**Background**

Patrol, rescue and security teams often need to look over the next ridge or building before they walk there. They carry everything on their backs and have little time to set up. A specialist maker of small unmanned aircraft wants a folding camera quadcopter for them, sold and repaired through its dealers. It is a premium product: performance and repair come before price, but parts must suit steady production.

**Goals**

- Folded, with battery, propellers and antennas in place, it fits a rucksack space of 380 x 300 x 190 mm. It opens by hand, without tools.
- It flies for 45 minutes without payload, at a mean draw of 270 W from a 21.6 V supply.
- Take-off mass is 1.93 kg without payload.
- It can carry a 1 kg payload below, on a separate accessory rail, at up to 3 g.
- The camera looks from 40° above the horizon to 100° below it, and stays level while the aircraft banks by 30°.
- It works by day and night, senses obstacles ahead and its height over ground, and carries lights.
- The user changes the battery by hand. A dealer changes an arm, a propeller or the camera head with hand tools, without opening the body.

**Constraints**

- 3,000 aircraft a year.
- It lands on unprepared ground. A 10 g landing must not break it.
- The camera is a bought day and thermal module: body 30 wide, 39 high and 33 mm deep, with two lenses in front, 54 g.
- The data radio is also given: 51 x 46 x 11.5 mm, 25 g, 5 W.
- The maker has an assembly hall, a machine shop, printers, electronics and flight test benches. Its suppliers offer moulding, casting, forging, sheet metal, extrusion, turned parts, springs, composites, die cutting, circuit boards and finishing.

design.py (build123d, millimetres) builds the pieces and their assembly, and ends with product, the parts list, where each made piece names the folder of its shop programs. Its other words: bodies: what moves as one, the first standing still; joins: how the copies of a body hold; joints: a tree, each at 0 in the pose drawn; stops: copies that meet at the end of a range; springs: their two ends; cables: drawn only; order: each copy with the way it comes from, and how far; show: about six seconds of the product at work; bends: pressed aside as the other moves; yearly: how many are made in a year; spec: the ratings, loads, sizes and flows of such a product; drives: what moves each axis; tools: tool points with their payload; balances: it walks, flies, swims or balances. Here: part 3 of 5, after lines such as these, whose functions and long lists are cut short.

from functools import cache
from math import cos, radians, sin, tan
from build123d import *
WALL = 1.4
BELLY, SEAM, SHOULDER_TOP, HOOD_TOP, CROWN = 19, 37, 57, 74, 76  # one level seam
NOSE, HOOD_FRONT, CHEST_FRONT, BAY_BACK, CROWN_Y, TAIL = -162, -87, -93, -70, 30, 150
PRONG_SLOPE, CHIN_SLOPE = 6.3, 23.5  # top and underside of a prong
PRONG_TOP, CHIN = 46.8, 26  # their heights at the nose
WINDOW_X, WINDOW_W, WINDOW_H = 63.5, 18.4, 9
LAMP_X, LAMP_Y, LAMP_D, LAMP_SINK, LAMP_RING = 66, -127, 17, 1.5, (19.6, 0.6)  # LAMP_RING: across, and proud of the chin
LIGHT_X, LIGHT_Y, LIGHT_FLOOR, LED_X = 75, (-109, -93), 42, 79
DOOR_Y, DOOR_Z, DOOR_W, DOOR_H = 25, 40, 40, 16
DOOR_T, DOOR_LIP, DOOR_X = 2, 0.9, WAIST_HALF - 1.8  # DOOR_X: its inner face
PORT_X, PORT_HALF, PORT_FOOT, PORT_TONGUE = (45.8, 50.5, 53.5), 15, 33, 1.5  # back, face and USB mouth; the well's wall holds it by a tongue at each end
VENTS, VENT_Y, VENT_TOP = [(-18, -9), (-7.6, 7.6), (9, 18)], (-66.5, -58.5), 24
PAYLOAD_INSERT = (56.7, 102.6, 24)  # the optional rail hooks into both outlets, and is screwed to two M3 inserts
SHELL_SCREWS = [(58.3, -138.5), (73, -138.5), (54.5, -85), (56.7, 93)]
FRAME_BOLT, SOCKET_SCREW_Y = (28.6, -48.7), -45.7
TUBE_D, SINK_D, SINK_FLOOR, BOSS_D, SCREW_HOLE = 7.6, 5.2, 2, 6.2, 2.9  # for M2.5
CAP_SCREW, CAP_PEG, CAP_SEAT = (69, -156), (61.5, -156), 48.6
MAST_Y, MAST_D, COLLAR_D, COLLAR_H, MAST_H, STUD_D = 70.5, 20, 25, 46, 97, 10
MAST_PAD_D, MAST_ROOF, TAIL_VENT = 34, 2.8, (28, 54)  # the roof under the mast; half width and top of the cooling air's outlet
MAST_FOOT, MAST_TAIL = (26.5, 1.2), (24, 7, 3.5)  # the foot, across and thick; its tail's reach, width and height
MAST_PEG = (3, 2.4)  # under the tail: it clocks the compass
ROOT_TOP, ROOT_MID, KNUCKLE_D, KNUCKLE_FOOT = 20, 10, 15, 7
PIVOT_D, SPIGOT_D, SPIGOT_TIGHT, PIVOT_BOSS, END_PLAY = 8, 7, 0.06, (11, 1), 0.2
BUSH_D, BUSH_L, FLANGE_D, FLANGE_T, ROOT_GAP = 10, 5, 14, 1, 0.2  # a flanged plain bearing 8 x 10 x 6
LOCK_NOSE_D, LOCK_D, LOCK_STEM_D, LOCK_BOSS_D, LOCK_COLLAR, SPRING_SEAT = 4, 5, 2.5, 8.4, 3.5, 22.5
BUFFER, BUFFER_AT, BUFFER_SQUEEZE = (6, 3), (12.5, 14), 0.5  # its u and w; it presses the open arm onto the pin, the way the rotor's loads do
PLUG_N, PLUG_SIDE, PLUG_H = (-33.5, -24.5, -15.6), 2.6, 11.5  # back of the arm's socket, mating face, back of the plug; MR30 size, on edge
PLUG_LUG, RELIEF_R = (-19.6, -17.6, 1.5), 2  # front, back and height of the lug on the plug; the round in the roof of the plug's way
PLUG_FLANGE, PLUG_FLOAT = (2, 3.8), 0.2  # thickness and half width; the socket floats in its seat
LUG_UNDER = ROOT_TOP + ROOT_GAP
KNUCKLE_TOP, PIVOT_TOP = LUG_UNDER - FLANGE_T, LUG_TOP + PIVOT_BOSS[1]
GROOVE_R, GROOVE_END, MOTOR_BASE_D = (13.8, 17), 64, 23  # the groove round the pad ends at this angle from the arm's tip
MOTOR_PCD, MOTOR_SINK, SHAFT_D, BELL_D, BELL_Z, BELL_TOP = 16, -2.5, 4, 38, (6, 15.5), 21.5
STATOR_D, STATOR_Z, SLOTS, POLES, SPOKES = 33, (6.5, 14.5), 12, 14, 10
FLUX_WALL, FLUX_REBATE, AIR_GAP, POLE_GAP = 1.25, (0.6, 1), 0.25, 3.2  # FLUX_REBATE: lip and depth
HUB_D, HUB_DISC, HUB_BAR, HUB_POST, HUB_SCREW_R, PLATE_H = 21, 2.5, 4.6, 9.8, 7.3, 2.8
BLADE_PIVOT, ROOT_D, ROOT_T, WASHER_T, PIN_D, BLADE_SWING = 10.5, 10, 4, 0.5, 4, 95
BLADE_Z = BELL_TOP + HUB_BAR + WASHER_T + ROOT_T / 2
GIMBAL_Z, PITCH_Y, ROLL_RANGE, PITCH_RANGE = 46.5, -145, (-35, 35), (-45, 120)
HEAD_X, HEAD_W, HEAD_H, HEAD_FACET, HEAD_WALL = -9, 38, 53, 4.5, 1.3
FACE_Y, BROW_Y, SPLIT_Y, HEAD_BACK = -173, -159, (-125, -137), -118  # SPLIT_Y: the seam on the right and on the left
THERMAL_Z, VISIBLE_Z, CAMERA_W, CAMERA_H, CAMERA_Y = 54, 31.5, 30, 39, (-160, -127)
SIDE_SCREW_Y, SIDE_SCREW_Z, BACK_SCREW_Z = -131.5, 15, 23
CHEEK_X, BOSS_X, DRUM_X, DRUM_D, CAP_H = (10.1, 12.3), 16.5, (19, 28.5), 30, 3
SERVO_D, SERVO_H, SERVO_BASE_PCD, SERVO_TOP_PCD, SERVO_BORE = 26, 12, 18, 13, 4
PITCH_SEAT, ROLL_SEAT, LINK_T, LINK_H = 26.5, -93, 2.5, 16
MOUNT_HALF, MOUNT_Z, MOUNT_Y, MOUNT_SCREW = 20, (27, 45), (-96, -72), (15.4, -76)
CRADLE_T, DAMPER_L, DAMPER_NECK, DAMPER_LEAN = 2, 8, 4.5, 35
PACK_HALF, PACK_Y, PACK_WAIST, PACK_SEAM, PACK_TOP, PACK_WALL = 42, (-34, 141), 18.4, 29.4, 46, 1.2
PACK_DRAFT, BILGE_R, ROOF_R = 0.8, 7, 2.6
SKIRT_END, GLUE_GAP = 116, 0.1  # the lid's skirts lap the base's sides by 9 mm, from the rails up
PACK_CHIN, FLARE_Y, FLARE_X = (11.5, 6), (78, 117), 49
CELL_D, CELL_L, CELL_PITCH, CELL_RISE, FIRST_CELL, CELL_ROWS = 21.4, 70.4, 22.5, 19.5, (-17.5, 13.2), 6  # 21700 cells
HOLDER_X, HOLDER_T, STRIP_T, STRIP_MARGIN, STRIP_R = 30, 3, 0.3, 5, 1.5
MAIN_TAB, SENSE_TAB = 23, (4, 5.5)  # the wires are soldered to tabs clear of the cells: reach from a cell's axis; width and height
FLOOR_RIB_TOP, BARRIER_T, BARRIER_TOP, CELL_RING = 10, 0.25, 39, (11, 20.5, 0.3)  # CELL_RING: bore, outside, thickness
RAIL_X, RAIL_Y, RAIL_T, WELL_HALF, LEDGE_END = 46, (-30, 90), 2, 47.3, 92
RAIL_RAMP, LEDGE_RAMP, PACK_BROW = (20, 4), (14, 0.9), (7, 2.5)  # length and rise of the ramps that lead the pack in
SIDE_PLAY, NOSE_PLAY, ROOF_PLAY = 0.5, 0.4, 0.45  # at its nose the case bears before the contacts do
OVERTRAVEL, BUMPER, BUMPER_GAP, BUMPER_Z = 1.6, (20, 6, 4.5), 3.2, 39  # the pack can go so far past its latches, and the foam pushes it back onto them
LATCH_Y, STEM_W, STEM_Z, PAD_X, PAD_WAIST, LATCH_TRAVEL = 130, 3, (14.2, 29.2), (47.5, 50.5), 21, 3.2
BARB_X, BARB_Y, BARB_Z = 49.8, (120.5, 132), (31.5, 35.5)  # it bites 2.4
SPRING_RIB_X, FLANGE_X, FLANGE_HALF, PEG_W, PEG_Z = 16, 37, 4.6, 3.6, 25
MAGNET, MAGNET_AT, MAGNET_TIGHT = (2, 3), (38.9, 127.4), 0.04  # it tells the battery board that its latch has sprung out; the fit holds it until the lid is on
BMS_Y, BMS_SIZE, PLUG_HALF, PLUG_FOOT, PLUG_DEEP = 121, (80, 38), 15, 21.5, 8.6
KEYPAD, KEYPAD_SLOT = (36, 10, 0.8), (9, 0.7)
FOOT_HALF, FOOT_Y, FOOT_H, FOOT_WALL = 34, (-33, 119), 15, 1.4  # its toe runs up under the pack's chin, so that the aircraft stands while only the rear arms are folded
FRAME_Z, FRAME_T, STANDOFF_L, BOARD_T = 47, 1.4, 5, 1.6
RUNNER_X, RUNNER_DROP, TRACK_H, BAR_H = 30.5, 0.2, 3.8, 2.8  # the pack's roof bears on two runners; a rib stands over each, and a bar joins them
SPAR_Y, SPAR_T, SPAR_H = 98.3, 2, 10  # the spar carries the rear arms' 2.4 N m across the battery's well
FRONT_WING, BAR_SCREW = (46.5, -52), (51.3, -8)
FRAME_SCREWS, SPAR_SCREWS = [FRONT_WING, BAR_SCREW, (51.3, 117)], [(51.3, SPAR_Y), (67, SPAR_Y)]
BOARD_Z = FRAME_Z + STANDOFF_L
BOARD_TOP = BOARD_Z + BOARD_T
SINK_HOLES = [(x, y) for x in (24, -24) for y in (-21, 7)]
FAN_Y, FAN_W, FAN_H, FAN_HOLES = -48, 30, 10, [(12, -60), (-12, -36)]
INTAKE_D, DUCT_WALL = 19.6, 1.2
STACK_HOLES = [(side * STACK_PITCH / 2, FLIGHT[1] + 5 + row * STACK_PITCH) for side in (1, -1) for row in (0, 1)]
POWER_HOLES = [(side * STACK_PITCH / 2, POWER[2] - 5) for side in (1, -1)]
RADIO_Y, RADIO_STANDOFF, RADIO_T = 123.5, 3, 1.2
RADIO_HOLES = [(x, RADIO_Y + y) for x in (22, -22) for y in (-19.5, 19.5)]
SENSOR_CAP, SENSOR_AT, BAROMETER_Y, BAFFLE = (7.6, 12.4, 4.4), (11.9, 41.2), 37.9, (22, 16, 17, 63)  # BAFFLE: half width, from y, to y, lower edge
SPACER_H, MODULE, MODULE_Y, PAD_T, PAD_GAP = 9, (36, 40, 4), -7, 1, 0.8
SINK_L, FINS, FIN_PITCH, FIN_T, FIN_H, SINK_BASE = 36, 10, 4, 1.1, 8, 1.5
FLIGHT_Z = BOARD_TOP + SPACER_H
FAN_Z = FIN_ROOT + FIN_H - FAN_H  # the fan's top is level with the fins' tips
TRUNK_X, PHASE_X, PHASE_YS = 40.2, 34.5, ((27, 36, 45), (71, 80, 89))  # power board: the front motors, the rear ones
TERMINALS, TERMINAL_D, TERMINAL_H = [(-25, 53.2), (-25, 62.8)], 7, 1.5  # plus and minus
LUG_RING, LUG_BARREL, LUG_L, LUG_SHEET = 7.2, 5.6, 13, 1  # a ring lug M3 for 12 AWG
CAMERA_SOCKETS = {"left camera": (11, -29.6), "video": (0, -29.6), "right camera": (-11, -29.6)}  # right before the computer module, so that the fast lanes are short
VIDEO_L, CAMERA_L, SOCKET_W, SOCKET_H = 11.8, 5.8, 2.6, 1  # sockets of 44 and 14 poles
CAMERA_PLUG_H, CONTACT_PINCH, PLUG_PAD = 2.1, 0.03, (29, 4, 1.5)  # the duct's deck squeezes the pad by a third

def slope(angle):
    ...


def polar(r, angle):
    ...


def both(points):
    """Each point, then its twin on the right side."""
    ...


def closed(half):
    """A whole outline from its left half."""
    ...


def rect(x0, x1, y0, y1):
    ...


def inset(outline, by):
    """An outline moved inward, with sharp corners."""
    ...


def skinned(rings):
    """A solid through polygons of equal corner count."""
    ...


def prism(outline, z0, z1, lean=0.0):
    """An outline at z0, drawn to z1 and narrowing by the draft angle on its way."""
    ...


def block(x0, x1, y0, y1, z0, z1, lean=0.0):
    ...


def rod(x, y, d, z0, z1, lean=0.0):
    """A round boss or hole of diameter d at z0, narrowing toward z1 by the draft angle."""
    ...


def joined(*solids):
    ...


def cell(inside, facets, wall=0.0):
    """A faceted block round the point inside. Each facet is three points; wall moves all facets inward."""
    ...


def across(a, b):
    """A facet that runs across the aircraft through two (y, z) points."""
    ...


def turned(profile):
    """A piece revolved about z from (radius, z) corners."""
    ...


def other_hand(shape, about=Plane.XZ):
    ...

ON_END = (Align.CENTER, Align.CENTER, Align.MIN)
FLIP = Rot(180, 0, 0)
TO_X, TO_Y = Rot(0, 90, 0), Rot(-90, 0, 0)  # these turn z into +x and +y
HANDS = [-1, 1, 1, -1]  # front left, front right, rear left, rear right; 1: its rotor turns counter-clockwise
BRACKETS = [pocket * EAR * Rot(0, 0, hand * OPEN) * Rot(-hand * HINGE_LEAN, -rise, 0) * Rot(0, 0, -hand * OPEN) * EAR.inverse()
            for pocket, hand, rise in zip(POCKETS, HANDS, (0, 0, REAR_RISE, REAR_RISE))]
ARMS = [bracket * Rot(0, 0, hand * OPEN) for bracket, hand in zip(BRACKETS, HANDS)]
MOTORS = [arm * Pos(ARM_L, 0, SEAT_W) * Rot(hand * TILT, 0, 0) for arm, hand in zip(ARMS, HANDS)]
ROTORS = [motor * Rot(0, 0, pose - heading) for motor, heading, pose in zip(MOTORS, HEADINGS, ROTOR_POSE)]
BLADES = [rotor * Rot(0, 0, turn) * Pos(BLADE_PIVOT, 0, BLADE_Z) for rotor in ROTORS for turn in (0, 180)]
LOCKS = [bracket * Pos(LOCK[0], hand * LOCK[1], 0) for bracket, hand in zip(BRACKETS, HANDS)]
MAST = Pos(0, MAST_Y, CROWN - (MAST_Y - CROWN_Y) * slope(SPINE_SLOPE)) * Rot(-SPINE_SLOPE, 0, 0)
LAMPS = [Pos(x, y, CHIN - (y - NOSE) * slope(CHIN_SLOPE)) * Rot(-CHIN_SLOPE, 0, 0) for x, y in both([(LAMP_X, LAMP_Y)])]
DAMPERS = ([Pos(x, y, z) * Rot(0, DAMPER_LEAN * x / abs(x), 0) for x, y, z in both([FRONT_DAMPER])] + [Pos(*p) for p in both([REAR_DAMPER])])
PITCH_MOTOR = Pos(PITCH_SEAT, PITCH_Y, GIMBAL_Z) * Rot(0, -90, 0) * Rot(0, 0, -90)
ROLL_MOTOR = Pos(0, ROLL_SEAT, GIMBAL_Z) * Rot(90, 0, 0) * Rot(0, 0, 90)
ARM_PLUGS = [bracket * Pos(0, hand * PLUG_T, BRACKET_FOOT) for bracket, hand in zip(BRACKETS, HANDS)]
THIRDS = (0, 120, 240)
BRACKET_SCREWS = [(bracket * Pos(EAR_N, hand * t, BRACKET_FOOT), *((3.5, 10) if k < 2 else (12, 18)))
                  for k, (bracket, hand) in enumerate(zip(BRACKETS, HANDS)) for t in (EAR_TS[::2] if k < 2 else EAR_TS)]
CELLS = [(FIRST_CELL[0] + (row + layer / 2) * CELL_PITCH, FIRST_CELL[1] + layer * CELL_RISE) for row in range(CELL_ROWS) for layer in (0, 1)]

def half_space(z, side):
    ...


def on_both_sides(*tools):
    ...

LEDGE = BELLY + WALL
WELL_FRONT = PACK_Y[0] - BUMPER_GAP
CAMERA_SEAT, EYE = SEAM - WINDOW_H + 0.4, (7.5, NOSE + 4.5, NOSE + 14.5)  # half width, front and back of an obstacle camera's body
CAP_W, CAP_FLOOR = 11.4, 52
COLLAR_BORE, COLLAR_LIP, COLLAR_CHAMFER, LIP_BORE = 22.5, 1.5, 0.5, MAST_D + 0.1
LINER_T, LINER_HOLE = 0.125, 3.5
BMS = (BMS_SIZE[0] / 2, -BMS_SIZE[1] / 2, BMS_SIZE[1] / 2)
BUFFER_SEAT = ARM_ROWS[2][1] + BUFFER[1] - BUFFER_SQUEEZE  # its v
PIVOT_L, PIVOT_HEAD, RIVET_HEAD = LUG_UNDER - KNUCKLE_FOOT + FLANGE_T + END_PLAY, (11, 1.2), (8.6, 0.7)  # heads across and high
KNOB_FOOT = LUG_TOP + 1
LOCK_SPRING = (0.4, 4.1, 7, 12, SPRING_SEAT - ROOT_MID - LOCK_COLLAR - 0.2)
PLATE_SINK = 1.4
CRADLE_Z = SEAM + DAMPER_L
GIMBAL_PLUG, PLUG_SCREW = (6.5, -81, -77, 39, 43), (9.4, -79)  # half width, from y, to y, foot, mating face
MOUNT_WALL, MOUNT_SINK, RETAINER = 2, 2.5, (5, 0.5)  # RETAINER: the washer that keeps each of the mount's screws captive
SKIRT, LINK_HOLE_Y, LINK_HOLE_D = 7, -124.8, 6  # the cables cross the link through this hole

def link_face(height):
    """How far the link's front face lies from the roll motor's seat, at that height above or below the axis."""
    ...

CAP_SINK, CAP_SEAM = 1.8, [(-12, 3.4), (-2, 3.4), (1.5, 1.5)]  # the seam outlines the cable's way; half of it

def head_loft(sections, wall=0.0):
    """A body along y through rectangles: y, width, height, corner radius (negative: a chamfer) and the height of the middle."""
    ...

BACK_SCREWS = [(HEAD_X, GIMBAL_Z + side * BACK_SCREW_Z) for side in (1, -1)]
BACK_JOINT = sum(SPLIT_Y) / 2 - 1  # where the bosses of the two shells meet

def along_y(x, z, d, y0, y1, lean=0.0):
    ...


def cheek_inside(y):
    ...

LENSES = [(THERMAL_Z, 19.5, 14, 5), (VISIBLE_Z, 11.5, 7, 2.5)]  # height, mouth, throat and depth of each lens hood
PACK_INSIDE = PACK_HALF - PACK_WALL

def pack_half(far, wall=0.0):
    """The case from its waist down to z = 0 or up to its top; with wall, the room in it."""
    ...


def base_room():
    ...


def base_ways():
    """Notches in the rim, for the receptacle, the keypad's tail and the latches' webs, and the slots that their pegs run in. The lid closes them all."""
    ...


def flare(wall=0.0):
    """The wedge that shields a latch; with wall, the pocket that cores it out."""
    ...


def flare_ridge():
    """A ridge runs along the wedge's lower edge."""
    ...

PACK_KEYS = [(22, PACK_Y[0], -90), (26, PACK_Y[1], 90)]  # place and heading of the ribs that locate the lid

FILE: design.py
@cache
def make_pack_base():
    stop = PAD_X[0] - LATCH_TRAVEL
    with BuildPart() as base:
        add([pack_half(0), pack_half(PACK_TOP) & half_space(PACK_SEAM, -1)])
        add(on_both_sides(flare(), flare_ridge()))
        add(on_both_sides(*[block(PACK_INSIDE - 4, stop, LATCH_Y + y - 0.6, LATCH_Y + y + 0.6, PACK_WAIST, foot, 0.6) for y, foot in ((-7.5, 7), (-2.8, 9), (2.8, 11), (7, 14))]))  # the pad stops on these
        add([base_room(), *on_both_sides(flare(PACK_WALL))], mode=Mode.SUBTRACT)
        inner = on_both_sides(block(SPRING_RIB_X - 1.3, SPRING_RIB_X - 0.1, LATCH_Y - 4, PACK_Y[1], PACK_SEAM, 0, -0.6),
                              block(18, 33, BMS_Y + 0.2, BMS_Y + BOARD_T - 0.2, BMS_Z - BMS_SIZE[1] / 2, 0, -0.6))
        inner += [block(0.3 - HOLDER_X, HOLDER_X - 0.3, y - 0.4, y + 0.4, FLOOR_RIB_TOP, 0, -0.6) for y, _ in CELLS[1::2]]  # the landing foot's ribs stand under these
        key = joined(block(-PACK_WALL - 1.8, -PACK_WALL / 2, -0.5, 0.5, PACK_SEAM, 0, -0.6), block(-PACK_WALL - 1.8, -PACK_WALL - 0.3, -0.5, 0.5, PACK_SEAM, PACK_SEAM + 2, 2))
        inner += on_both_sides(*[Pos(x, y) * Rot(0, 0, turn) * key for x, y, turn in PACK_KEYS])
        add([rib & joined(pack_half(0, PACK_WALL / 2), pack_half(PACK_TOP, PACK_WALL / 2)) for rib in inner])
        add(base_ways(), mode=Mode.SUBTRACT)
    return base.part


def make_pack_foot():
    """A broad sole under the pack. A groove along its top lets the chambers between its ribs breathe toward the tail."""
    (y0, y1), x = FOOT_Y, FOOT_HALF
    outline = closed([(x - 6, y0), (x, y0 + 6), (x, y1 - 6), (x - 6, y1)])
    with BuildPart() as foot:
        add(prism(outline, PACK_CHIN[1], -FOOT_H, 2) - cell((0, 50, 20), [across((0, 0), (1, 0)), across((PACK_Y[0], PACK_CHIN[1]), (PACK_Y[0] + PACK_CHIN[0], 0))]))
        add(prism(inset(outline, FOOT_WALL), PACK_CHIN[1] + 1, FOOT_WALL - FOOT_H, 2), mode=Mode.SUBTRACT)
        add([block(1.2 - x, x - 1.2, y - 0.45, y + 0.45, 0, 0.7 - FOOT_H, -0.6) for y, _ in CELLS[1::2]])
        add(block(-3, 3, y0 + 6, y1 + 1, 1, -2, 1), mode=Mode.SUBTRACT)
    return foot.part


BMS_Z = PACK_TOP - PACK_WALL - BMS_SIZE[1] / 2 - 0.1


PLUG_RIB_X, PLUG_BACK = 9, PACK_Y[0] + PLUG_DEEP


def sole(y):
    """The height of a rail's underside. Its nose turns up."""
    run, rise = RAIL_RAMP
    return LEDGE + rise * max(1 - (y - RAIL_Y[0]) / run, 0)


def beside_base(z):
    """The inner face of a skirt."""
    return PACK_HALF + GLUE_GAP - (z - PACK_WAIST) * slope(PACK_DRAFT)


def skirt():
    """It laps the base's side, and is glued to it."""
    rows, shoulder = [(RAIL_Y[0], 1), (RAIL_Y[0] + RAIL_RAMP[0], 0), (SKIRT_END, -1)], PACK_SEAM + PACK_WALL
    return skinned([[(beside_base(z) + out, y + end * (z - sole(y)) * slope(1), z)
                     for out, z in ((0, sole(y)), (PACK_WALL, sole(y)), (PACK_WALL, shoulder), (-0.6, shoulder + 1.8), (-0.6, PACK_SEAM), (0, PACK_SEAM))] for y, end in rows])


def over_sole():
    """The room outside the base that a skirt and its rail lie in."""
    return skinned([[(beside_base(z) + out, y, z) for out, z in ((0, sole(y)), (12, sole(y)), (12, PACK_SEAM + 1), (0, PACK_SEAM + 1))] for y in (RAIL_Y[0], RAIL_Y[0] + RAIL_RAMP[0], SKIRT_END)])


def rail():
    (y0, y1), root = RAIL_Y, PACK_HALF + 0.5
    rows = [(y0 + 0.2, root + 0.6), (y0 + 6, RAIL_X), (y0 + RAIL_RAMP[0], RAIL_X), (y1, RAIL_X)]
    return skinned([[(x, y, z) for x, z in rect(root, tip, sole(y), sole(y) + RAIL_T)] for y, tip in rows])


def lid_ribs():
    """One closes the slot over a latch's peg, one keeps its magnet in its pocket, and one takes the push of the blades from the receptacle's back."""
    x, peg, roof = SPRING_RIB_X - 0.7, PEG_W / 2, PACK_TOP - PACK_WALL / 2
    ribs = [block(x - 0.45, x + 0.45, LATCH_Y - 3, PACK_Y[1], PACK_SEAM + 0.1, roof, -0.6), block(x - 0.5, x + 0.5, LATCH_Y - peg, LATCH_Y + peg, PEG_Z + peg + 0.15, roof, -0.6),
            block(MAGNET_AT[0] - LATCH_TRAVEL - 1, PACK_HALF, MAGNET_AT[1] - 0.4, MAGNET_AT[1] + 0.4, PACK_SEAM + 0.1, roof, -0.6),
            block(PLUG_RIB_X - 0.4, PLUG_RIB_X + 0.4, PACK_Y[0], PLUG_BACK + 5, PACK_SEAM, roof, -0.6), block(PLUG_RIB_X - 0.4, PLUG_RIB_X + 0.4, PLUG_BACK + 0.1, PLUG_BACK + 4.9, 24.5, PACK_SEAM + 1, -0.6)]
    return on_both_sides(*[rib & pack_half(PACK_TOP, PACK_WALL / 2) for rib in ribs])


RIDGE_TOP = FRAME_Z - RUNNER_DROP - ROOF_PLAY
GATE_PAD = (0, sum(PACK_Y) / 2, RIDGE_TOP)  # a flat cone on the roof, as high as its ribs, where the sprue is cut off

@cache
def make_pack_lid():
    with BuildPart() as lid:
        add(pack_half(PACK_TOP) & half_space(PACK_SEAM, 1))
        add(on_both_sides(skirt(), rail()))
        with BuildSketch(Plane.YZ):  # landing loads pass from the frame's runners through these ribs into the cell holders
            y0, y1, top = PACK_Y[0] + PACK_BROW[0], PACK_Y[1] - 3, RIDGE_TOP
            Polygon((y0, PACK_TOP - 0.5), (y1, PACK_TOP - 0.5), (y1, top), (y0 + 4, top), align=None)
        ridge = extrude(amount=1.2, both=True, mode=Mode.PRIVATE)
        add(on_both_sides(Pos(RUNNER_X, 0) * ridge) + [rod(*GATE_PAD[:2], 4, GATE_PAD[2], PACK_TOP - 0.5, -60)])
        add(pack_half(PACK_TOP, PACK_WALL), mode=Mode.SUBTRACT)
        add(lid_ribs())
        for y in (BMS_Y - 0.75, BMS_Y + BOARD_T + 0.75):  # slots for the board
            add(on_both_sides(block(BMS[0] - 1.5, PACK_INSIDE + 0.3, y - 0.45, y + 0.45, PACK_TOP - 6, PACK_TOP - 1.1, -0.6) & pack_half(PACK_TOP, PACK_WALL / 2)))
    return lid.part


def make_cell_holder():
    (y0, z0), (y1, z1), r = CELLS[0], CELLS[-1], CELL_D / 2 + 1.3
    low, high = PACK_WALL, PACK_TOP - PACK_WALL - 0.1
    with BuildPart() as holder:
        with BuildSketch():
            Polygon((y0 - 4.4, low), (y1 - 4, low), (BMS_Y, z1 - 6), (BMS_Y, z1 + 3), (y1 + 5, high), (y0 + 5, high), (y0 - r, z0 + 5), (y0 - r, z0 - 5.5), align=None)
            with Locations(*CELLS):
                Circle(CELL_D / 2 + 0.1, mode=Mode.SUBTRACT)
        extrude(amount=HOLDER_T)
    return holder.part


def strip_outline(rows):
    """A strip over the cells of two rows has a tab for its sense wire between the upper ones; a strip over one row has a foot for its main lead."""
    shift, reach = CELL_PITCH / 2, (rows - 1) * CELL_PITCH + 0.01
    a, b, c, d = inset([(0, 0), (reach, 0), (reach + shift, CELL_RISE), (shift, CELL_RISE)], -STRIP_MARGIN)
    if rows == 1:
        return [a, (MAIN_TAB, -STRIP_MARGIN), (MAIN_TAB, STRIP_MARGIN), (b[0] + 2 * STRIP_MARGIN * shift / CELL_RISE, STRIP_MARGIN), c, d]
    (wide, high), top = SENSE_TAB, c[1]
    return [a, b, c, *[(CELL_PITCH + u * wide / 2, top + v * high) for u, v in ((1, 0), (1, 1), (-1, 1), (-1, 0))], d]


def strip(rows):
    with BuildPart() as piece:
        with BuildSketch() as sheet:
            Polygon(*strip_outline(rows), align=None)
            fillet(sheet.vertices(), STRIP_R)
        extrude(amount=STRIP_T)
    return piece.part


def make_bridge_strip():
    return strip(2)


def make_end_strip():
    return strip(1)


BARRIER = [(-19, 3), (107, 3), (107, 21), (116, 21), (116, BARRIER_TOP), (-19, BARRIER_TOP), (-19, 26), (-27, 11)]  # y and z


def make_barrier():
    """Fish paper between the strips and the wires; only the tabs stand out beyond it."""
    with BuildPart() as sheet:
        with BuildSketch():
            Polygon(*BARRIER, align=None)
        extrude(amount=BARRIER_T)
    return sheet.part


FOAM, FOAM_R = (124, 12, 7), 2  # the case squeezes it by 30 %


def make_foam_pad():
    with BuildPart() as pad:
        with BuildSketch():
            RectangleRounded(*FOAM[:2], FOAM_R)
        extrude(amount=FOAM[2])
    return pad.part


FINGER_X, PAD_Y, GRIP_RIBS = (45.4, 47), (118.5, 140.5), (123, 127.5, 133.5, 137)
PEG_TIP = SPRING_RIB_X - 2.4


def from_waist(outline, z0, z1):
    """A plan outline that is widest at the latch's parting."""
    return joined(*[prism(outline, PAD_WAIST, z, 0.6) for z in (z0, z1)])


def latch_core():
    return block(FINGER_X[1] - 0.2, PAD_X[1] - 1.8, BARB_Y[0] + 5, LATCH_Y - STEM_W / 2, 3, PAD_WAIST + 1.5, 0.6)


@cache
def make_latch_left():
    """A tall web in the case's wall takes the barb's twist, and a long peg its tilt, so that the ramp cams it in at any friction up to 0.4."""
    (x0, x1), (y0, y1), (front, back), half, peg = PAD_X, PAD_Y, BARB_Y, STEM_W / 2, PEG_W / 2
    with BuildPart() as latch:
        with BuildSketch(Plane.YZ.offset(x0 - 1)):
            Polygon((y0, 6), (y0 + 2, 4.5), (y1 - 9, 6), (y1, 12), (y1 + 0.1, PAD_WAIST), (y1, 28), (y1 - 3, 28), (y0 + 2, 22), (y0 - 0.2, PAD_WAIST), align=None)
        pad = extrude(amount=x1 - x0 + 2, mode=Mode.PRIVATE)
        add(pad & from_waist(rect(x0, x1, y0 - 3, y1 + 3), 0, 30))
        add([pad & from_waist(rect(x1 - 1, x1 + 0.6, y - 0.9, y + 0.9), 0, 30) for y in GRIP_RIBS])
        add([from_waist(rect(FLANGE_X + 1, FINGER_X[1] - 0.4, LATCH_Y - half, LATCH_Y + half), *STEM_Z), block(x0 - 2, x0 + 1, LATCH_Y - half, LATCH_Y + half, PAD_WAIST, STEM_Z[0], 0.6)])
        add(block(FLANGE_X, PACK_INSIDE, LATCH_Y - FLANGE_HALF, LATCH_Y + FLANGE_HALF, PAD_WAIST, STEM_Z[1], 0.6))  # the spring presses this flange against the wall
        add([block(PEG_TIP, FLANGE_X + 1, LATCH_Y - peg, LATCH_Y + peg, PEG_Z, PEG_Z + side * peg) for side in (1, -1)])
        add(block(*FINGER_X, front, back, PAD_WAIST, BARB_Z[1], 0.6))
        add(pad & block(x0 - 1, x0 + 1, front + 0.3, back - 0.2, PAD_WAIST, 30))
        add([latch_core(), rod(*MAGNET_AT, MAGNET[0] - MAGNET_TIGHT, STEM_Z[1] - MAGNET[1], STEM_Z[1])], mode=Mode.SUBTRACT)
        root = FINGER_X[0] + 1
        add(prism([(root, front + 0.3), (FINGER_X[1] - 0.1, front + 0.3), (BARB_X, back - 0.7), (BARB_X, back - 0.2), (root, back - 0.2)], *BARB_Z, 0.6))  # a ramp of 15 degrees
    return latch.part


def make_latch_right():
    return other_hand(make_latch_left(), Plane.YZ)


# ---------------------------------------------------------------- bought parts
def socket_screw(profile, key, depth):
    with BuildPart() as screw:
        add(turned(profile))
        with BuildSketch(Plane.XY.offset(profile[-1][1])):
            RegularPolygon(key / 2, 6, major_radius=False)
        extrude(amount=-depth, mode=Mode.SUBTRACT)
    return screw.part


def shank(d, length):
    return [(0, -length), (0.38 * d, -length), (d / 2, 0.12 * d - length), (d / 2, 0)]


def cap_screw(d, length):  # ISO 4762
    r = {2: 3.8, 2.5: 4.5}[d] / 2
    return socket_screw([*shank(d, length), (r, 0), (r, 0.9 * d), (r - 0.1 * d, d), (0, d)], d - 0.5, 0.55 * d)


def button_screw(d, length):  # ISO 7380, and ISO 7045 at M2
    r, h = {2: (2, 1.6), 2.2: (2.1, 1.8), 2.5: (2.35, 1.4), 3: (2.85, 1.65)}[d]
    return socket_screw([*shank(d, length), (r, 0), (r, 0.15 * h), (0.9 * r, 0.5 * h), (0.5 * r, h), (0, h)], 0.6 * d, 0.6 * h)


def sleeve(bore, d, z0, z1):
    return turned(rect(bore / 2, d / 2, z0, z1))


def make_buffer():
    return turned([(0, 0), (BUFFER[0] / 2, 0), (BUFFER[0] / 2 - 0.5, -BUFFER[1]), (0, -BUFFER[1])])


def make_magnet():
    r, h = MAGNET[0] / 2, MAGNET[1]
    return turned([(0, 0), (r - 0.1, 0), (r, 0.1), (r, h - 0.1), (r - 0.1, h), (0, h)])


def camera_socket(length):
    return block(-length / 2, length / 2, -SOCKET_W / 2, SOCKET_W / 2, 0, SOCKET_H)


def camera_plug(length):
    """It mates straight down, and its micro-coaxial wires are soldered under its shell. Its two rows of contacts pinch the socket."""
    rows = SOCKET_W / 2 - CONTACT_PINCH
    return block(-length / 2 - 0.5, length / 2 + 0.5, -SOCKET_W / 2 - 1.8, SOCKET_W / 2 + 0.6, 0.2, CAMERA_PLUG_H) - block(-length / 2, length / 2, -rows, rows, 0, SOCKET_H)


def make_hinge_bush():
    bore, r, flange = PIVOT_D / 2 + 0.03, BUSH_D / 2 + 0.02, FLANGE_D / 2
    return turned([(bore, FLANGE_T), (bore, -BUSH_L), (r - 0.2, -BUSH_L), (r, 0.5 - BUSH_L), (r, 0), (flange, 0), (flange, FLANGE_T)])


SHOULDER_L = HUB_POST - HUB_BAR + PLATE_H - PLATE_SINK


def make_blade_screw():
    return socket_screw([(0, -SHOULDER_L - 4), (1.5, -SHOULDER_L - 4), (1.5, -SHOULDER_L), (PIN_D / 2 - 0.15, -SHOULDER_L), (PIN_D / 2, 0.4 - SHOULDER_L),
                         (PIN_D / 2, 0), (3, 0), (3, 1), (2.7, 1.3), (0, 1.3)], 2, 1)


WAVES, WAVE_H, WAVE_T = 3, 0.9, 0.12  # 0.2 higher than its gap


def make_wave_washer():
    rise = (WAVE_H - WAVE_T) / 2
    return skinned([[(*polar(r, a), z + rise * (1 - cos(radians(WAVES * a)))) for r, z in rect(2.2, 4, 0, WAVE_T)] for a in range(20, 360, 20)])


BEARING_Z, BEARING = (1, 11.5), (SHAFT_D, 5.6, 9, 4)  # two 684 bearings: bore, inner ring, outside, width
BASE_T, TUBE_OD, SHAFT_TOP = 3.6, 11.5, BELL_TOP + 5


def make_motor_base():
    with BuildPart() as base:
        bore = BEARING[2] / 2
        add(turned([(bore, 0), (MOTOR_BASE_D / 2, 0), (MOTOR_BASE_D / 2, BASE_T), (TUBE_OD / 2, BASE_T), (TUBE_OD / 2, BELL_Z[1]), (bore, BELL_Z[1]), (bore, BEARING_Z[1]),
                    (bore - 0.6, BEARING_Z[1]), (bore - 0.6, BEARING_Z[0] + BEARING[3]), (bore, BEARING_Z[0] + BEARING[3])]))
        add([rod(*polar(MOTOR_PCD / 2, turn), 3, 0, BASE_T) for turn in THIRDS], mode=Mode.SUBTRACT)
    return base.part


@cache
def make_stator_core():
    with BuildPart() as core:
        with BuildSketch(Plane.XY.offset(STATOR_Z[0])):
            Circle(STATOR_D / 2)
            Circle(STATOR_D / 2 - 1.3, mode=Mode.SUBTRACT)
            with PolarLocations(STATOR_D / 2, SLOTS, 180 / SLOTS):
                Rectangle(4, 1.8, mode=Mode.SUBTRACT)
            Circle(8)
            with PolarLocations(11.5, SLOTS):
                Rectangle(8.4, 2.4)
            Circle(TUBE_OD / 2, mode=Mode.SUBTRACT)
        extrude(amount=STATOR_Z[1] - STATOR_Z[0])
    return core.part


def make_stator_winding():
    middle = sum(STATOR_Z) / 2
    with BuildPart() as one:
        for r, width, height in ((8.6, 4, 11.4), (14.8, 6.6, 12)):
            with BuildSketch(Plane((r, 0, middle), x_dir=(0, 1, 0), z_dir=(1, 0, 0))):
                RectangleRounded(width, height, width * 0.4)
        loft()
        add(block(8, 16, -1.2, 1.2, *STATOR_Z), mode=Mode.SUBTRACT)
    with BuildPart() as winding:
        with PolarLocations(0, SLOTS):
            add(one.part)
        add(sleeve(19, 22, BASE_T + 0.6, STATOR_Z[0] - 0.6))
    return winding.part


def make_motor_bell():
    r, z1, hub, (lip, depth) = BELL_D / 2, BELL_Z[1], HUB_D / 2, FLUX_REBATE
    rim = r - 1.4
    with BuildPart() as bell:
        add(turned([(rim, z1 - depth), (r - lip, z1 - depth), (r - lip, z1), (r, z1), (r, z1 + 0.4), (hub, BELL_TOP), (SHAFT_D / 2, BELL_TOP), (SHAFT_D / 2, z1),
                    (BEARING[1] / 2, z1), (BEARING[1] / 2, BELL_TOP - 3.6), (hub - 1.5, BELL_TOP - 3.6), (hub + 0.4, BELL_TOP - 1.8), (rim, z1)]))
        with BuildSketch(Plane.XY.offset(z1 - 0.3)):
            Circle(rim)
            Circle(hub + 0.8, mode=Mode.SUBTRACT)
            with PolarLocations(r - 4, SPOKES):
                Rectangle(12, 2, mode=Mode.SUBTRACT)
        extrude(amount=8, mode=Mode.SUBTRACT)
        add([rod(0, y, 2, BELL_TOP - 4, BELL_TOP) for y in (HUB_SCREW_R, -HUB_SCREW_R)], mode=Mode.SUBTRACT)
    return bell.part


def make_flux_ring():
    """The bell's steel skirt, bonded on its spigot. It carries the flux from each magnet to the next."""
    lip, depth = FLUX_REBATE
    with BuildPart() as ring:
        add(sleeve(BELL_D - 2 * FLUX_WALL, BELL_D, *BELL_Z))
        add(rod(0, 0, BELL_D - 2 * lip, BELL_Z[1] - depth, BELL_Z[1]), mode=Mode.SUBTRACT)
    return ring.part


def make_magnet_ring():
    with BuildPart() as ring:
        with BuildSketch(Plane.XY.offset(STATOR_Z[0])):
            Circle(BELL_D / 2 - FLUX_WALL)
            Circle(STATOR_D / 2 + AIR_GAP, mode=Mode.SUBTRACT)
            with PolarLocations(STATOR_D / 2, POLES):
                Rectangle(2.1, POLE_GAP, mode=Mode.SUBTRACT)
        extrude(amount=STATOR_Z[1] - STATOR_Z[0])
    return ring.part


def make_motor_shaft():
    r = SHAFT_D / 2
    return turned([(0, -0.8), (r - 0.3, -0.8), (r, -0.5), (r, 0.35), (1.6, 0.35), (1.6, 1), (r, 1), (r, SHAFT_TOP), (1.25, SHAFT_TOP), (1.25, SHAFT_TOP - 6), (0, SHAFT_TOP - 6)])


SERVO_BEARING, SERVO_BEARING_Z, SERVO_BASE_T, SERVO_HUB_T = (5, 6.2, 8, 2.5), (0.6, 5.4), 3, 3.8


def make_gimbal_motor_base():
    bore = SERVO_BEARING[2] / 2
    with BuildPart() as base:
        add(turned([(bore, 0), (SERVO_D / 2, 0), (SERVO_D / 2, SERVO_BASE_T - 0.6), (11, SERVO_BASE_T), (5, SERVO_BASE_T), (5, 7.9), (bore, 7.9)]))
        add([rod(*polar(SERVO_BASE_PCD / 2, turn), 2, 0, SERVO_BASE_T) for turn in THIRDS], mode=Mode.SUBTRACT)
    return base.part


def make_gimbal_stator():
    with BuildPart() as stator:
        with BuildSketch(Plane.XY.offset(SERVO_BASE_T + 0.6)):
            Circle(SERVO_D / 2 - 2.3)
            with PolarLocations(10, SLOTS):
                Rectangle(7, 0.8, mode=Mode.SUBTRACT)
            Circle(5, mode=Mode.SUBTRACT)
        extrude(amount=4.2)
    return stator.part


def make_gimbal_rotor():
    r, shaft, hub = SERVO_D / 2, SERVO_BEARING[0] / 2, SERVO_H - SERVO_HUB_T
    with BuildPart() as rotor:
        add(turned([(SERVO_BORE / 2, 0.2), (shaft, 0.2), (shaft, hub), (8.5, hub), (8.5, SERVO_H - 1), (r - 2, SERVO_H - 1), (r - 2, SERVO_BASE_T + 0.4),
                    (r, SERVO_BASE_T + 0.4), (r, SERVO_H - 0.4), (r - 0.4, SERVO_H), (SERVO_BORE / 2, SERVO_H)]))
        add([rod(*polar(SERVO_TOP_PCD / 2, turn), 2, hub, SERVO_H) for turn in THIRDS], mode=Mode.SUBTRACT)
    return rotor.part


CAMERA_SIDE = HEAD_X + HEAD_W / 2 - HEAD_WALL - 0.15


def make_camera_module():
    with BuildPart() as camera:
        add(head_loft([(y, CAMERA_W, CAMERA_H, 2, GIMBAL_Z) for y in CAMERA_Y]))
        for z, _, throat, depth in LENSES:
            add(along_y(HEAD_X, z, throat + 1.5, CAMERA_Y[0], FACE_Y + depth + 0.2))
        for side in (1, -1):
            lug = Pos(0, SIDE_SCREW_Y, GIMBAL_Z + side * SIDE_SCREW_Z) * TO_X
            add(lug * rod(0, 0, 5, 5, CAMERA_SIDE))
            add(lug * rod(0, 0, 2, CAMERA_SIDE - 5.5, CAMERA_SIDE), mode=Mode.SUBTRACT)
    return camera.part


def lens(d):
    with BuildPart() as glass:
        with BuildSketch(Plane.XZ):
            with BuildLine():
                Polyline((0, d / 9 + 0.4), (0, 0), (d / 2, 0), (d / 2, 0.4))
                TangentArc((0, d / 9 + 0.4), (d / 2, 0.4), tangent=(1, 0))
            make_face()
        revolve(axis=Axis.Z)
    return glass.part


def make_damper():
    side = [(3.5, -CRADLE_T - 1.2), (3.5, -CRADLE_T), (DAMPER_NECK / 2, -CRADLE_T), (DAMPER_NECK / 2, 0), (3.7, 0), (3.7, 1), (2.9, 1.6), (4.2, 3.2)]
    return turned([(1.2, -CRADLE_T - 1.2), *side, *[(r, DAMPER_L - z) for r, z in reversed(side)], (1.2, DAMPER_L + CRADLE_T + 1.2)])


def make_damping_standoff():
    return turned([(0, -5), (1.25, -5), (1.25, 0), (2.75, 0), (2.75, SPACER_H), (1.25, SPACER_H), (1.25, SPACER_H - 4.5), (0, SPACER_H - 4.5)])


def make_cable_clip():
    with BuildPart() as clip:
        with BuildSketch(Plane.XZ):
            Polygon((-4, 0), (4, 0), (4, 0.4), (-3.1, 0.4), (-3.1, 3.1), (3.2, 3.1), (3.2, 3.5), (-4, 3.5), align=None)
        extrude(amount=3, both=True)
    return clip.part


def make_obstacle_camera():
    half, front, back = EYE
    return joined(block(-half, half, front - NOSE, back - NOSE, 0, 8), along_y(0, 4, 6.5, 2, front - NOSE))


def make_lamp():
    r = LAMP_D / 2 - 0.6
    return turned([(0, 3.2), (2, 3.2), (3.4, 1), (r - 0.6, -0.3), (r, -0.3), (r, LAMP_SINK), (4.3, LAMP_SINK), (4.3, 7), (0, 7)])


def make_light():
    with BuildPart() as led:
        add(turned([(0, 0), (1.9, 0), (1.9, 1), (1.5, 1), (1.5, 3.7), (1.1, 4.7), (0, 5.1)]))
        add(block(-1.5, 1.5, -0.25, 0.25, -4, 0))
    return led.part


def make_rangefinder():
    y0, y1 = VENT_Y
    with BuildPart() as unit:
        add([block(-8.8, 8.8, y0 - 1, y1 + 1, VENT_TOP, VENT_TOP + 7), block(-7.2, 7.2, y0 + 0.3, y1 - 0.3, VENT_TOP - 1.5, VENT_TOP)])
        add([rod(x, (y0 + y1) / 2, 5, VENT_TOP - 1.5, VENT_TOP - 0.5) for x in (3.4, -3.4)], mode=Mode.SUBTRACT)
    return unit.part


def make_port_module():
    back, face, mouth = PORT_X
    usb, card = (DOOR_Y - 8, DOOR_Z), (DOOR_Y + 6.5, DOOR_Z - 0.4)
    with BuildPart() as unit:
        add(block(back, face, DOOR_Y - PORT_HALF, DOOR_Y + PORT_HALF, PORT_FOOT, FRAME_Z - 0.1))
        add([block(WELL_HALF, WELL_HALF + WALL + 0.1, y, y + side * PORT_TONGUE * 1.1, PORT_FOOT, FRAME_Z) for y, side in ((DOOR_Y - PORT_HALF, 1), (DOOR_Y + PORT_HALF, -1))], mode=Mode.SUBTRACT)
        with BuildSketch(Plane.YZ.offset(face)), Locations(usb):
            SlotOverall(8.94, 3.16)
        extrude(amount=mouth - face)
        with BuildSketch(Plane.YZ.offset(mouth)), Locations(usb):
            SlotOverall(8.34, 2.56)  # USB-C, for a plug of 6.65
        extrude(amount=-6.7, mode=Mode.SUBTRACT)
        with BuildSketch(Plane.YZ.offset(face)), Locations(card):
            Rectangle(16.4, 13)
            Rectangle(15.2, 11.2, mode=Mode.SUBTRACT)
        extrude(amount=1.8)
    return unit.part


GASKET_T, GASKET_GAP, STUD_L = 1, 0.8, 7  # a shoulder on the stud limits the gasket's squeeze
COLLAR_Z = GASKET_GAP + MAST_FOOT[1]


def make_mast_antenna():
    body, step, foot, (reach, wide, high) = COLLAR_BORE / 2 - 0.05, COLLAR_Z + COLLAR_H - COLLAR_LIP, MAST_FOOT[0] / 2, MAST_TAIL
    with BuildPart() as antenna:
        add(turned([(0, -STUD_L), (STUD_D / 2, -STUD_L), (STUD_D / 2, 0), (7, 0), (7, GASKET_GAP), (foot, GASKET_GAP), (foot, COLLAR_Z), (body, COLLAR_Z), (body, step),
                    (MAST_D / 2, step), (MAST_D / 2, MAST_H - 0.8), (MAST_D / 2 - 0.8, MAST_H), (0, MAST_H)]))
        add(prism(closed([(foot - 2, 6), (wide / 2, reach)]), GASKET_GAP, COLLAR_Z))
        add([block(-wide / 2, wide / 2, reach - wide, reach, 0, high), rod(0, reach - wide / 2, MAST_PEG[0], 0, -MAST_PEG[1])])
    return antenna.part


def make_mast_nut():
    with BuildPart() as nut:
        with BuildSketch():
            RegularPolygon(13 / 2, 6, major_radius=False)
            Circle(STUD_D / 2, mode=Mode.SUBTRACT)
        extrude(amount=-3)
    return nut.part


def make_fan():
    """It draws from below, and blows aft at the height of the fins."""
    with BuildPart() as fan:
        with BuildSketch():
            RectangleRounded(FAN_W, FAN_W, 3)
            with Locations(*[(x, y - FAN_Y) for x, y in FAN_HOLES]):
                Circle(2.7 / 2, mode=Mode.SUBTRACT)
        extrude(amount=FAN_H)
        add([rod(0, 0, INTAKE_D, 0, 1), rod(0, 0, 24, 1, FAN_H - 1), block(-8, 13, 0, FAN_W / 2, 1.5, FAN_H - 1)], mode=Mode.SUBTRACT)
        add(rod(0, 0, 10, 2, FAN_H - 1))
        with Locations((0, 0, 2)), PolarLocations(7.5, 11):
            Box(5.6, 0.7, FAN_H - 3, align=ON_END)
    return fan.part


def make_radio():
    with BuildPart() as radio:
        with BuildSketch():
            RectangleRounded(51, 46, 2)
            with Locations(*[(x, y - RADIO_Y) for x, y in RADIO_HOLES]):
                Circle(2.7 / 2, mode=Mode.SUBTRACT)
        extrude(amount=RADIO_T)
        add([block(-18.5, 18.5, -21, 21, RADIO_T, 6.5), block(-23.5, 23.5, -14, 14, 6.5, 11.5)])
    return radio.part


def shroud(grow=0.0):
    """The nose of an arm's plug, with its lead-in."""
    face = PLUG_N[1]
    return skinned([[(n, t, w) for t, w in inset(rect(0.8 - PLUG_SIDE, PLUG_SIDE - 0.8, 0.8, PLUG_H - 0.8), by - grow)] for n, by in ((face, 0), (face - 3.4, 0), (face - 4 - grow, 0.6))])


def make_arm_plug():
    return joined(block(*PLUG_N[1:], -PLUG_SIDE, PLUG_SIDE, 0, PLUG_H), block(*PLUG_LUG[:2], -PLUG_SIDE, PLUG_SIDE, PLUG_H, PLUG_H + PLUG_LUG[2]), shroud())


def make_arm_socket():
    flange, wide = PLUG_FLANGE
    return joined(block(*PLUG_N[:2], -PLUG_SIDE, PLUG_SIDE, 0, PLUG_H), block(PLUG_N[0], PLUG_N[0] + flange, -wide, wide, 0, PLUG_H)) - shroud(0.1)


# place, thickness and reach into the receptacle: two guide posts meet first, then four power blades, and last the two data blades and the one that says that the pack is home
CONTACTS = [*both([(12.4, 2.4, 6), (9, 0.8, 4.4), (6, 0.8, 4.4), (2.8, 0.6, 3)]), (0, 0.6, 2)]
CONTACT_Z, CONTACT_PLAY, SOCKET_TOP, SOCKET_FACE = (23.5, 27.5), (0.6, 0.8), 30, PACK_Y[0] - OVERTRAVEL - 0.2


def make_pack_socket():
    with BuildPart() as socket:
        add(block(-PLUG_HALF, PLUG_HALF, SOCKET_SCREW_Y - 4.3, SOCKET_FACE, LEDGE + 2, SOCKET_TOP))
        for x, thick, reach in CONTACTS:
            section, tip = rect(x - thick / 2, x + thick / 2, *CONTACT_Z), PACK_Y[0] + reach
            add(skinned([[(u, y, z) for u, z in inset(section, by)] for y, by in ((SOCKET_FACE, 0), (tip - thick, 0), (tip, thick / 3))]))
        add(rod(0, SOCKET_SCREW_Y, 3, LEDGE + 2, SOCKET_TOP - 0.5), mode=Mode.SUBTRACT)
    return socket.part


def make_pack_plug():
    side, high = CONTACT_PLAY
    with BuildPart() as plug:
        add(block(-PLUG_HALF, PLUG_HALF, PACK_Y[0], PLUG_BACK, PLUG_FOOT, PACK_SEAM - 0.05))
        add(block(-PLUG_HALF - 2, PLUG_HALF + 2, PACK_Y[0] + PACK_WALL + 0.05, PACK_Y[0] + PACK_WALL + 1.25, PLUG_FOOT, PACK_SEAM - 0.05))  # this flange stands behind the base's wall
        add([block(x - thick / 2 - side, x + thick / 2 + side, PACK_Y[0], PACK_Y[0] + reach + OVERTRAVEL + 0.2, CONTACT_Z[0] - high, CONTACT_Z[1] + high) for x, thick, reach in CONTACTS],
            mode=Mode.SUBTRACT)
    return plug.part


def make_keypad():
    width, height, thickness = KEYPAD
    with BuildPart() as keypad:
        with BuildSketch():
            RectangleRounded(width, height, 2)
        extrude(amount=thickness)
        add([rod(-10, 0, 8, thickness, thickness + 0.4, 45), *[rod(x, 0, 2, thickness, thickness + 0.2, 45) for x in (0, 4.5, 9, 13.5)]])
    return keypad.part


def make_terminal():
    return turned([(1.5, -BOARD_T), (2.1, -BOARD_T), (2.1, 0), (TERMINAL_D / 2, 0), (TERMINAL_D / 2, TERMINAL_H), (1.5, TERMINAL_H)])


def make_ring_lug():
    barrel = Pos(0, 0, LUG_BARREL / 2) * TO_X * rod(0, 0, LUG_BARREL, -LUG_L, -6)
    return joined(sleeve(3.2, LUG_RING, 0, LUG_SHEET), block(-7, -2, -2.2, 2.2, 0, LUG_SHEET), barrel)


def make_gimbal_plug():
    half, y0, y1, foot, face = GIMBAL_PLUG
    with BuildPart() as plug:
        with BuildSketch(Plane.XY.offset(foot)), Locations((0, PLUG_SCREW[1])):
            SlotCenterToCenter(2 * PLUG_SCREW[0], y1 - y0)
            with Locations(*both([(PLUG_SCREW[0], 0)])):
                Circle(2.3 / 2, mode=Mode.SUBTRACT)
        extrude(amount=1)
        add([block(-half, half, y0, y1, foot, face), block(0.8 - half, half - 0.8, y0 + 0.8, y1 - 0.8, face, face + 1.5, 15)])
    return plug.part


def make_gimbal_socket():
    """It floats in the cradle, between a flange and two barbs."""
    (half, y0, y1, _, face), top = GIMBAL_PLUG, CRADLE_Z + CRADLE_T
    with BuildPart() as socket:
        add([block(-half, half, y0, y1, face, top + 1.2), block(-half - 1.2, half + 1.2, y0, y1, CRADLE_Z - 1, CRADLE_Z), block(-half - 0.7, half + 0.7, y0 + 0.8, y1 - 0.8, top + 0.05, top + 1.2, 30)])
        add(block(0.7 - half, half - 0.7, y0 + 0.7, y1 - 0.7, face, face + 1.6, 15), mode=Mode.SUBTRACT)
    return socket.part


def make_cell():
    r, h = CELL_D / 2, CELL_L / 2
    return turned([(0, -h), (r - 0.5, -h), (r, 0.5 - h), (r, h - 0.8), (r - 0.4, h - 0.4), (5, h - 0.4), (5, h), (0, h)])


# ---------------------------------------------------------------- where the copies stand
def level(points, z, turn=Location()):
    return [Pos(x, y, z) * turn for x, y in points]


def on(places, *offsets):
    return [place * offset for place in places for offset in offsets]


def of_hand(places, hand):
    return [place for place, own in zip(places, HANDS) if own == hand]


def on_cells(row, side=None):
    """A strip lies on the left ends of the cells from an even row on, and else on the right ends."""
    left = (side or 1 - 2 * (row % 2)) > 0
    return Location(Plane.YZ.offset(CELL_L / 2 if left else -CELL_L / 2 - STRIP_T)) * Pos(*CELLS[2 * row])


PITCH_CAP = Pos(DRUM_X[1], PITCH_Y, GIMBAL_Z) * TO_X * Rot(0, 0, -90)
SERVOS = [ROLL_MOTOR, PITCH_MOTOR]
BMS_PLACE = Pos(0, BMS_Y, BMS_Z) * TO_Y
CELL_PLACES = [Pos(0, y, z) * Rot(0, 90 - 180 * (k // 2 % 2), 0) for k, (y, z) in enumerate(CELLS)]
STRIP_X = CELL_L / 2 + STRIP_T
PLATE_FLOOR = BELL_TOP + HUB_POST + PLATE_H - PLATE_SINK
PLACES = {
    "Port door": [Location(Plane.YZ.offset(DOOR_X)) * Pos(DOOR_Y, DOOR_Z)],
    "Mast collar": [MAST * Pos(0, 0, COLLAR_Z)],
    "Mast antenna": [MAST],
    "Mast gasket": [MAST],
    "Mast nut": [MAST * Pos(0, 0, -MAST_ROOF)],
    "Camera window": [Pos(x, NOSE + 0.3, SEAM - WINDOW_H) for x in (WINDOW_X, -WINDOW_X)],
    "Obstacle camera": [Pos(x, NOSE, CAMERA_SEAT) for x in (WINDOW_X, -WINDOW_X)],
    "Lamp": LAMPS,
    "Light": [Pos(x, sum(LIGHT_Y) / 2, LIGHT_FLOOR - WALL - 1) for x in (LED_X, -LED_X)],
    "Film antenna": [Pos(x, NOSE, PRONG_TOP) * Rot(PRONG_SLOPE, 0, 0) * Pos(0, 69, -WALL - 0.05) for x in (LAMP_X, -LAMP_X)],
    "Frame plate": [Pos(0, 0, FRAME_Z)],
    "Liner": [Pos(0, 0, FRAME_Z - LINER_T)],
    "Cable clip": level(both([(TRUNK_X, BAR_SCREW[1])]), FRAME_Z + BAR_H),
    "Carrier board": [Pos(0, 0, BOARD_Z)],
    "Power board": [Pos(0, 0, BOARD_Z)],
    "Flight board": [Pos(0, 0, FLIGHT_Z)],
    "Sensor cap": [Pos(*SENSOR_AT, FLIGHT_Z + BOARD_T)],
    "Sensor foam": [Pos(SENSOR_AT[0], BAROMETER_Y, FLIGHT_Z + BOARD_T + SENSOR_CAP[2])],
    **{f"{kind} {part}": level([at for name, at in CAMERA_SOCKETS.items() if kind.lower() in name], BOARD_TOP) for kind in ("Video", "Camera") for part in ("socket", "plug")},
    "Plug pad": [Pos(0, CAMERA_SOCKETS["video"][1], FAN_Z - DUCT_WALL) * FLIP],
    "Terminal guard": [Pos(0, 0, BOARD_TOP)],
    "Damping standoff": level(STACK_HOLES, BOARD_TOP),
    "Computer module": [Pos(0, MODULE_Y, BOARD_TOP)],
    "Thermal pad": [Pos(0, MODULE_Y, BOARD_TOP + MODULE[2])],
    "Heat sink": [Pos(0, MODULE_Y, BOARD_TOP)],
    "Fan": [Pos(0, FAN_Y, FAN_Z)],
    "Duct lid": [Pos(0, 0, FAN_Z + FAN_H)],
    "Battery terminal": level(TERMINALS, BOARD_TOP),
    "Ring lug": level(TERMINALS, BOARD_TOP + TERMINAL_H),
    "Terminal screw": level(TERMINALS, BOARD_TOP + TERMINAL_H + LUG_SHEET),
    "Bumper": [Pos(x, WELL_FRONT, LEDGE) * Rot(0.6, 0, 0) * Pos(0, 0, BUMPER_Z - LEDGE) * TO_Y for x in (HOLDER_X, -HOLDER_X)],
    "Payload insert": [Pos(*p) * FLIP for p in both([PAYLOAD_INSERT])],
    "Radio pad": [Pos(0, RADIO_Y, FRAME_Z + FRAME_T)],
    "Radio": [Pos(0, RADIO_Y, FRAME_Z + RADIO_STANDOFF)],

    "Shell insert": level(both(SHELL_SCREWS), SEAM, FLIP) + level(both([CAP_SCREW]), CAP_SEAT) + level(both(FRAME_SCREWS + SPAR_SCREWS), FRAME_Z),
    "Shell screw": level(both(SHELL_SCREWS), SEAM - SINK_FLOOR, FLIP) + level(both([FRAME_BOLT]), FRAME_Z - SINK_FLOOR, FLIP),
    "Frame screw": level(both(FRAME_SCREWS), FRAME_Z + FRAME_T) + level(POWER_HOLES, BOARD_TOP) + level(STACK_HOLES, FLIGHT_Z + BOARD_T),
    "Spar screw": level(both(SPAR_SCREWS), FRAME_Z + SPAR_H),
    "Socket screw": level([(0, SOCKET_SCREW_Y)], LEDGE + 0.2, FLIP),
    "Cap screw": level(both([CAP_SCREW]), CAP_FLOOR),
    "Sink screw": level(SINK_HOLES, BOARD_TOP + SINK_BASE),
    "Fan screw": level(FAN_HOLES, FAN_Z + FAN_H),
    "Radio screw": level(RADIO_HOLES, FRAME_Z + RADIO_STANDOFF + RADIO_T),
    "Hinge bracket CW": of_hand(BRACKETS, -1),
    "Hinge bracket CCW": of_hand(BRACKETS, 1),
    "Front bracket screw": [place * Pos(0, 0, -depth) * FLIP for place, depth, length in BRACKET_SCREWS if length == 10],
    "Rear bracket screw": [place * Pos(0, 0, -depth) * FLIP for place, depth, length in BRACKET_SCREWS if length == 18],
    "Arm buffer": [arm * Pos(BUFFER_AT[0], hand * BUFFER_SEAT, BUFFER_AT[1]) * Rot(-hand * 89, 0, 0) for arm, hand in zip(ARMS, HANDS)],
    "Arm plug": ARM_PLUGS,
    "Arm socket": ARM_PLUGS,
    "Pivot pin": on(ARMS, Pos(0, 0, LUG_UNDER - PIVOT_L)),
    "Lock pin": LOCKS,
    "Lock spring": on(LOCKS, Pos(0, 0, SPRING_SEAT - LOCK_SPRING[4])),
    "Lock knob": on(LOCKS, Pos(0, 0, KNOB_FOOT)),
    "Arm CW": of_hand(ARMS, -1),
    "Arm CCW": of_hand(ARMS, 1),
    "Arm cover": ARMS,
    "Hinge bush": on(ARMS, Pos(0, 0, KNUCKLE_TOP), Pos(0, 0, KNUCKLE_FOOT) * FLIP),
    "Motor base": MOTORS,
    "Stator core": MOTORS,
    "Stator winding": MOTORS,
    "Motor bearing outer": on(MOTORS, *[Pos(0, 0, z) for z in BEARING_Z]),
    "Motor bearing inner": on(ROTORS, *[Pos(0, 0, z) for z in BEARING_Z]),
    "Motor bell": ROTORS,
    "Flux ring": ROTORS,
    "Magnet ring": ROTORS,
    "Motor shaft": ROTORS,
    "Motor circlip": ROTORS,
    "Motor screw": on(MOTORS, *[Pos(*polar(MOTOR_PCD / 2, turn), MOTOR_SINK) * FLIP for turn in THIRDS]),
    "Propeller hub": on(ROTORS, Pos(0, 0, BELL_TOP)),
    "Hub plate": on(ROTORS, Pos(0, 0, BELL_TOP + HUB_POST)),
    "Hub insert": on(BLADES, Pos(0, 0, BELL_TOP + HUB_BAR - BLADE_Z)),
    "Hub screw": on(ROTORS, *[Pos(0, y, BELL_TOP + HUB_DISC) for y in (HUB_SCREW_R, -HUB_SCREW_R)]),
    "Plate screw": on(ROTORS, Pos(0, 0, PLATE_FLOOR)),
    "Blade screw": on(BLADES, Pos(0, 0, PLATE_FLOOR - BLADE_Z)),
    "Blade washer": on(BLADES, Pos(0, 0, -ROOT_T / 2 - WASHER_T)),
    "Wave washer": on(BLADES, Pos(0, 0, ROOT_T / 2)),
    "Blade CW": BLADES[:2] + BLADES[6:],
    "Blade CCW": BLADES[2:6],
    "Damper": DAMPERS,
    "Cradle insert": level(both([MOUNT_SCREW]), CRADLE_Z, FLIP),
    "Screw retainer": level(both([MOUNT_SCREW]), MOUNT_Z[1]),
    "Plug screw": level(both([PLUG_SCREW]), GIMBAL_PLUG[3] + 1),
    "Gimbal screw": level(both([MOUNT_SCREW]), MOUNT_Z[0] + MOUNT_SINK, FLIP),
    "Cable bush": [Pos(DRUM_X[1] - 4.5, LINK_HOLE_Y, GIMBAL_Z) * TO_X],
    "Roll cable bush": [ROLL_MOTOR * Pos(0, 0, SERVO_H + 0.2)],
    "Pitch cap": [PITCH_CAP],
    "Gimbal motor base": SERVOS,
    "Gimbal stator": SERVOS,
    "Gimbal rotor": SERVOS,
    "Gimbal bearing outer": on(SERVOS, *[Pos(0, 0, z) for z in SERVO_BEARING_Z]),
    "Gimbal bearing inner": on(SERVOS, *[Pos(0, 0, z) for z in SERVO_BEARING_Z]),
    "Roll motor screw": [ROLL_MOTOR * Pos(*polar(SERVO_BASE_PCD / 2, turn), -MOUNT_WALL) * FLIP for turn in THIRDS],
    "Link screw": [ROLL_MOTOR * Pos(u, v, link_face(abs(u) - 2)) for u, v in (polar(SERVO_TOP_PCD / 2, turn) for turn in THIRDS)],
    "Pitch cap screw": [PITCH_CAP * Pos(*polar(SERVO_BASE_PCD / 2, turn), CAP_H - CAP_SINK) for turn in THIRDS],
    "Cheek screw": [PITCH_MOTOR * Pos(u, v, PITCH_SEAT - cheek_inside(PITCH_Y - u + 2)) for u, v in (polar(SERVO_TOP_PCD / 2, turn) for turn in THIRDS)],
    "Camera screw": [Pos(CHEEK_X[1], SIDE_SCREW_Y, GIMBAL_Z + side * SIDE_SCREW_Z) * TO_X for side in (1, -1)],
    "Head screw": [Pos(x, BACK_JOINT + 3, z) * TO_Y for x, z in BACK_SCREWS],
    "Thermal lens": [Pos(HEAD_X, FACE_Y + LENSES[0][3] + 0.2, THERMAL_Z) * Rot(90, 0, 0)],
    "Day lens": [Pos(HEAD_X, FACE_Y + LENSES[1][3] + 0.2, VISIBLE_Z) * Rot(90, 0, 0)],
    "Head gyro": [Pos(HEAD_X, CAMERA_Y[1], GIMBAL_Z) * TO_Y],
    "Cell holder": [Location(Plane.YZ.offset(x)) for x in (HOLDER_X, -HOLDER_X - HOLDER_T)],
    "Cell": CELL_PLACES,
    "Cell ring": on(CELL_PLACES, Pos(0, 0, CELL_L / 2 - 0.4)),
    "Bridge strip": [on_cells(row) for row in range(CELL_ROWS - 1)],
    "End strip": [on_cells(0, -1) * Pos(CELL_PITCH / 2, CELL_RISE) * Rot(0, 0, 180), on_cells(CELL_ROWS - 1, -1)],
    "Barrier": [Location(Plane.YZ.offset(x)) for x in (STRIP_X, -STRIP_X - BARRIER_T)],
    "Foam pad": [Location(Plane.YZ.offset(x)) * Pos(44, 12.2) for x in (PACK_INSIDE - 0.2 - FOAM[2], 0.2 - PACK_INSIDE)],
    "Battery board": [BMS_PLACE],
    "Keypad": [Pos(0, PACK_Y[1], PACK_WAIST) * Rot(PACK_DRAFT, 0, 0) * Pos(0, 0, KEYPAD[1] / 2 + 0.3) * TO_Y],
    "Thermistor": [Pos(0, CELLS[-2][0] + CELL_D / 2, CELLS[-2][1]) * TO_Y],
    "Latch spring": [Pos(side * SPRING_RIB_X, LATCH_Y, PEG_Z) * Rot(0, side * 90, 0) for side in (1, -1)],
    "Latch magnet": level(both([MAGNET_AT]), STEM_Z[1] - MAGNET[1]),
}


# ---------------------------------------------------------------- cables
BEND = 3.1  # radius, in diameters
MAIN_WIRE, PHASE_WIRE, LEAD, THIN_LEAD, PHASE_PITCH = 2.6, 1.8, 1, 0.8, 1.9  # thin-wall 12 AWG, silicone 20 AWG, and bundles of fine wires
MOTOR_LEAD, FEED_LEAD, KEYPAD_TAIL = 3, 1.6, 0.3  # three thin-wall 20 AWG cores in a braided sleeve; four of 28 AWG; a flat tail
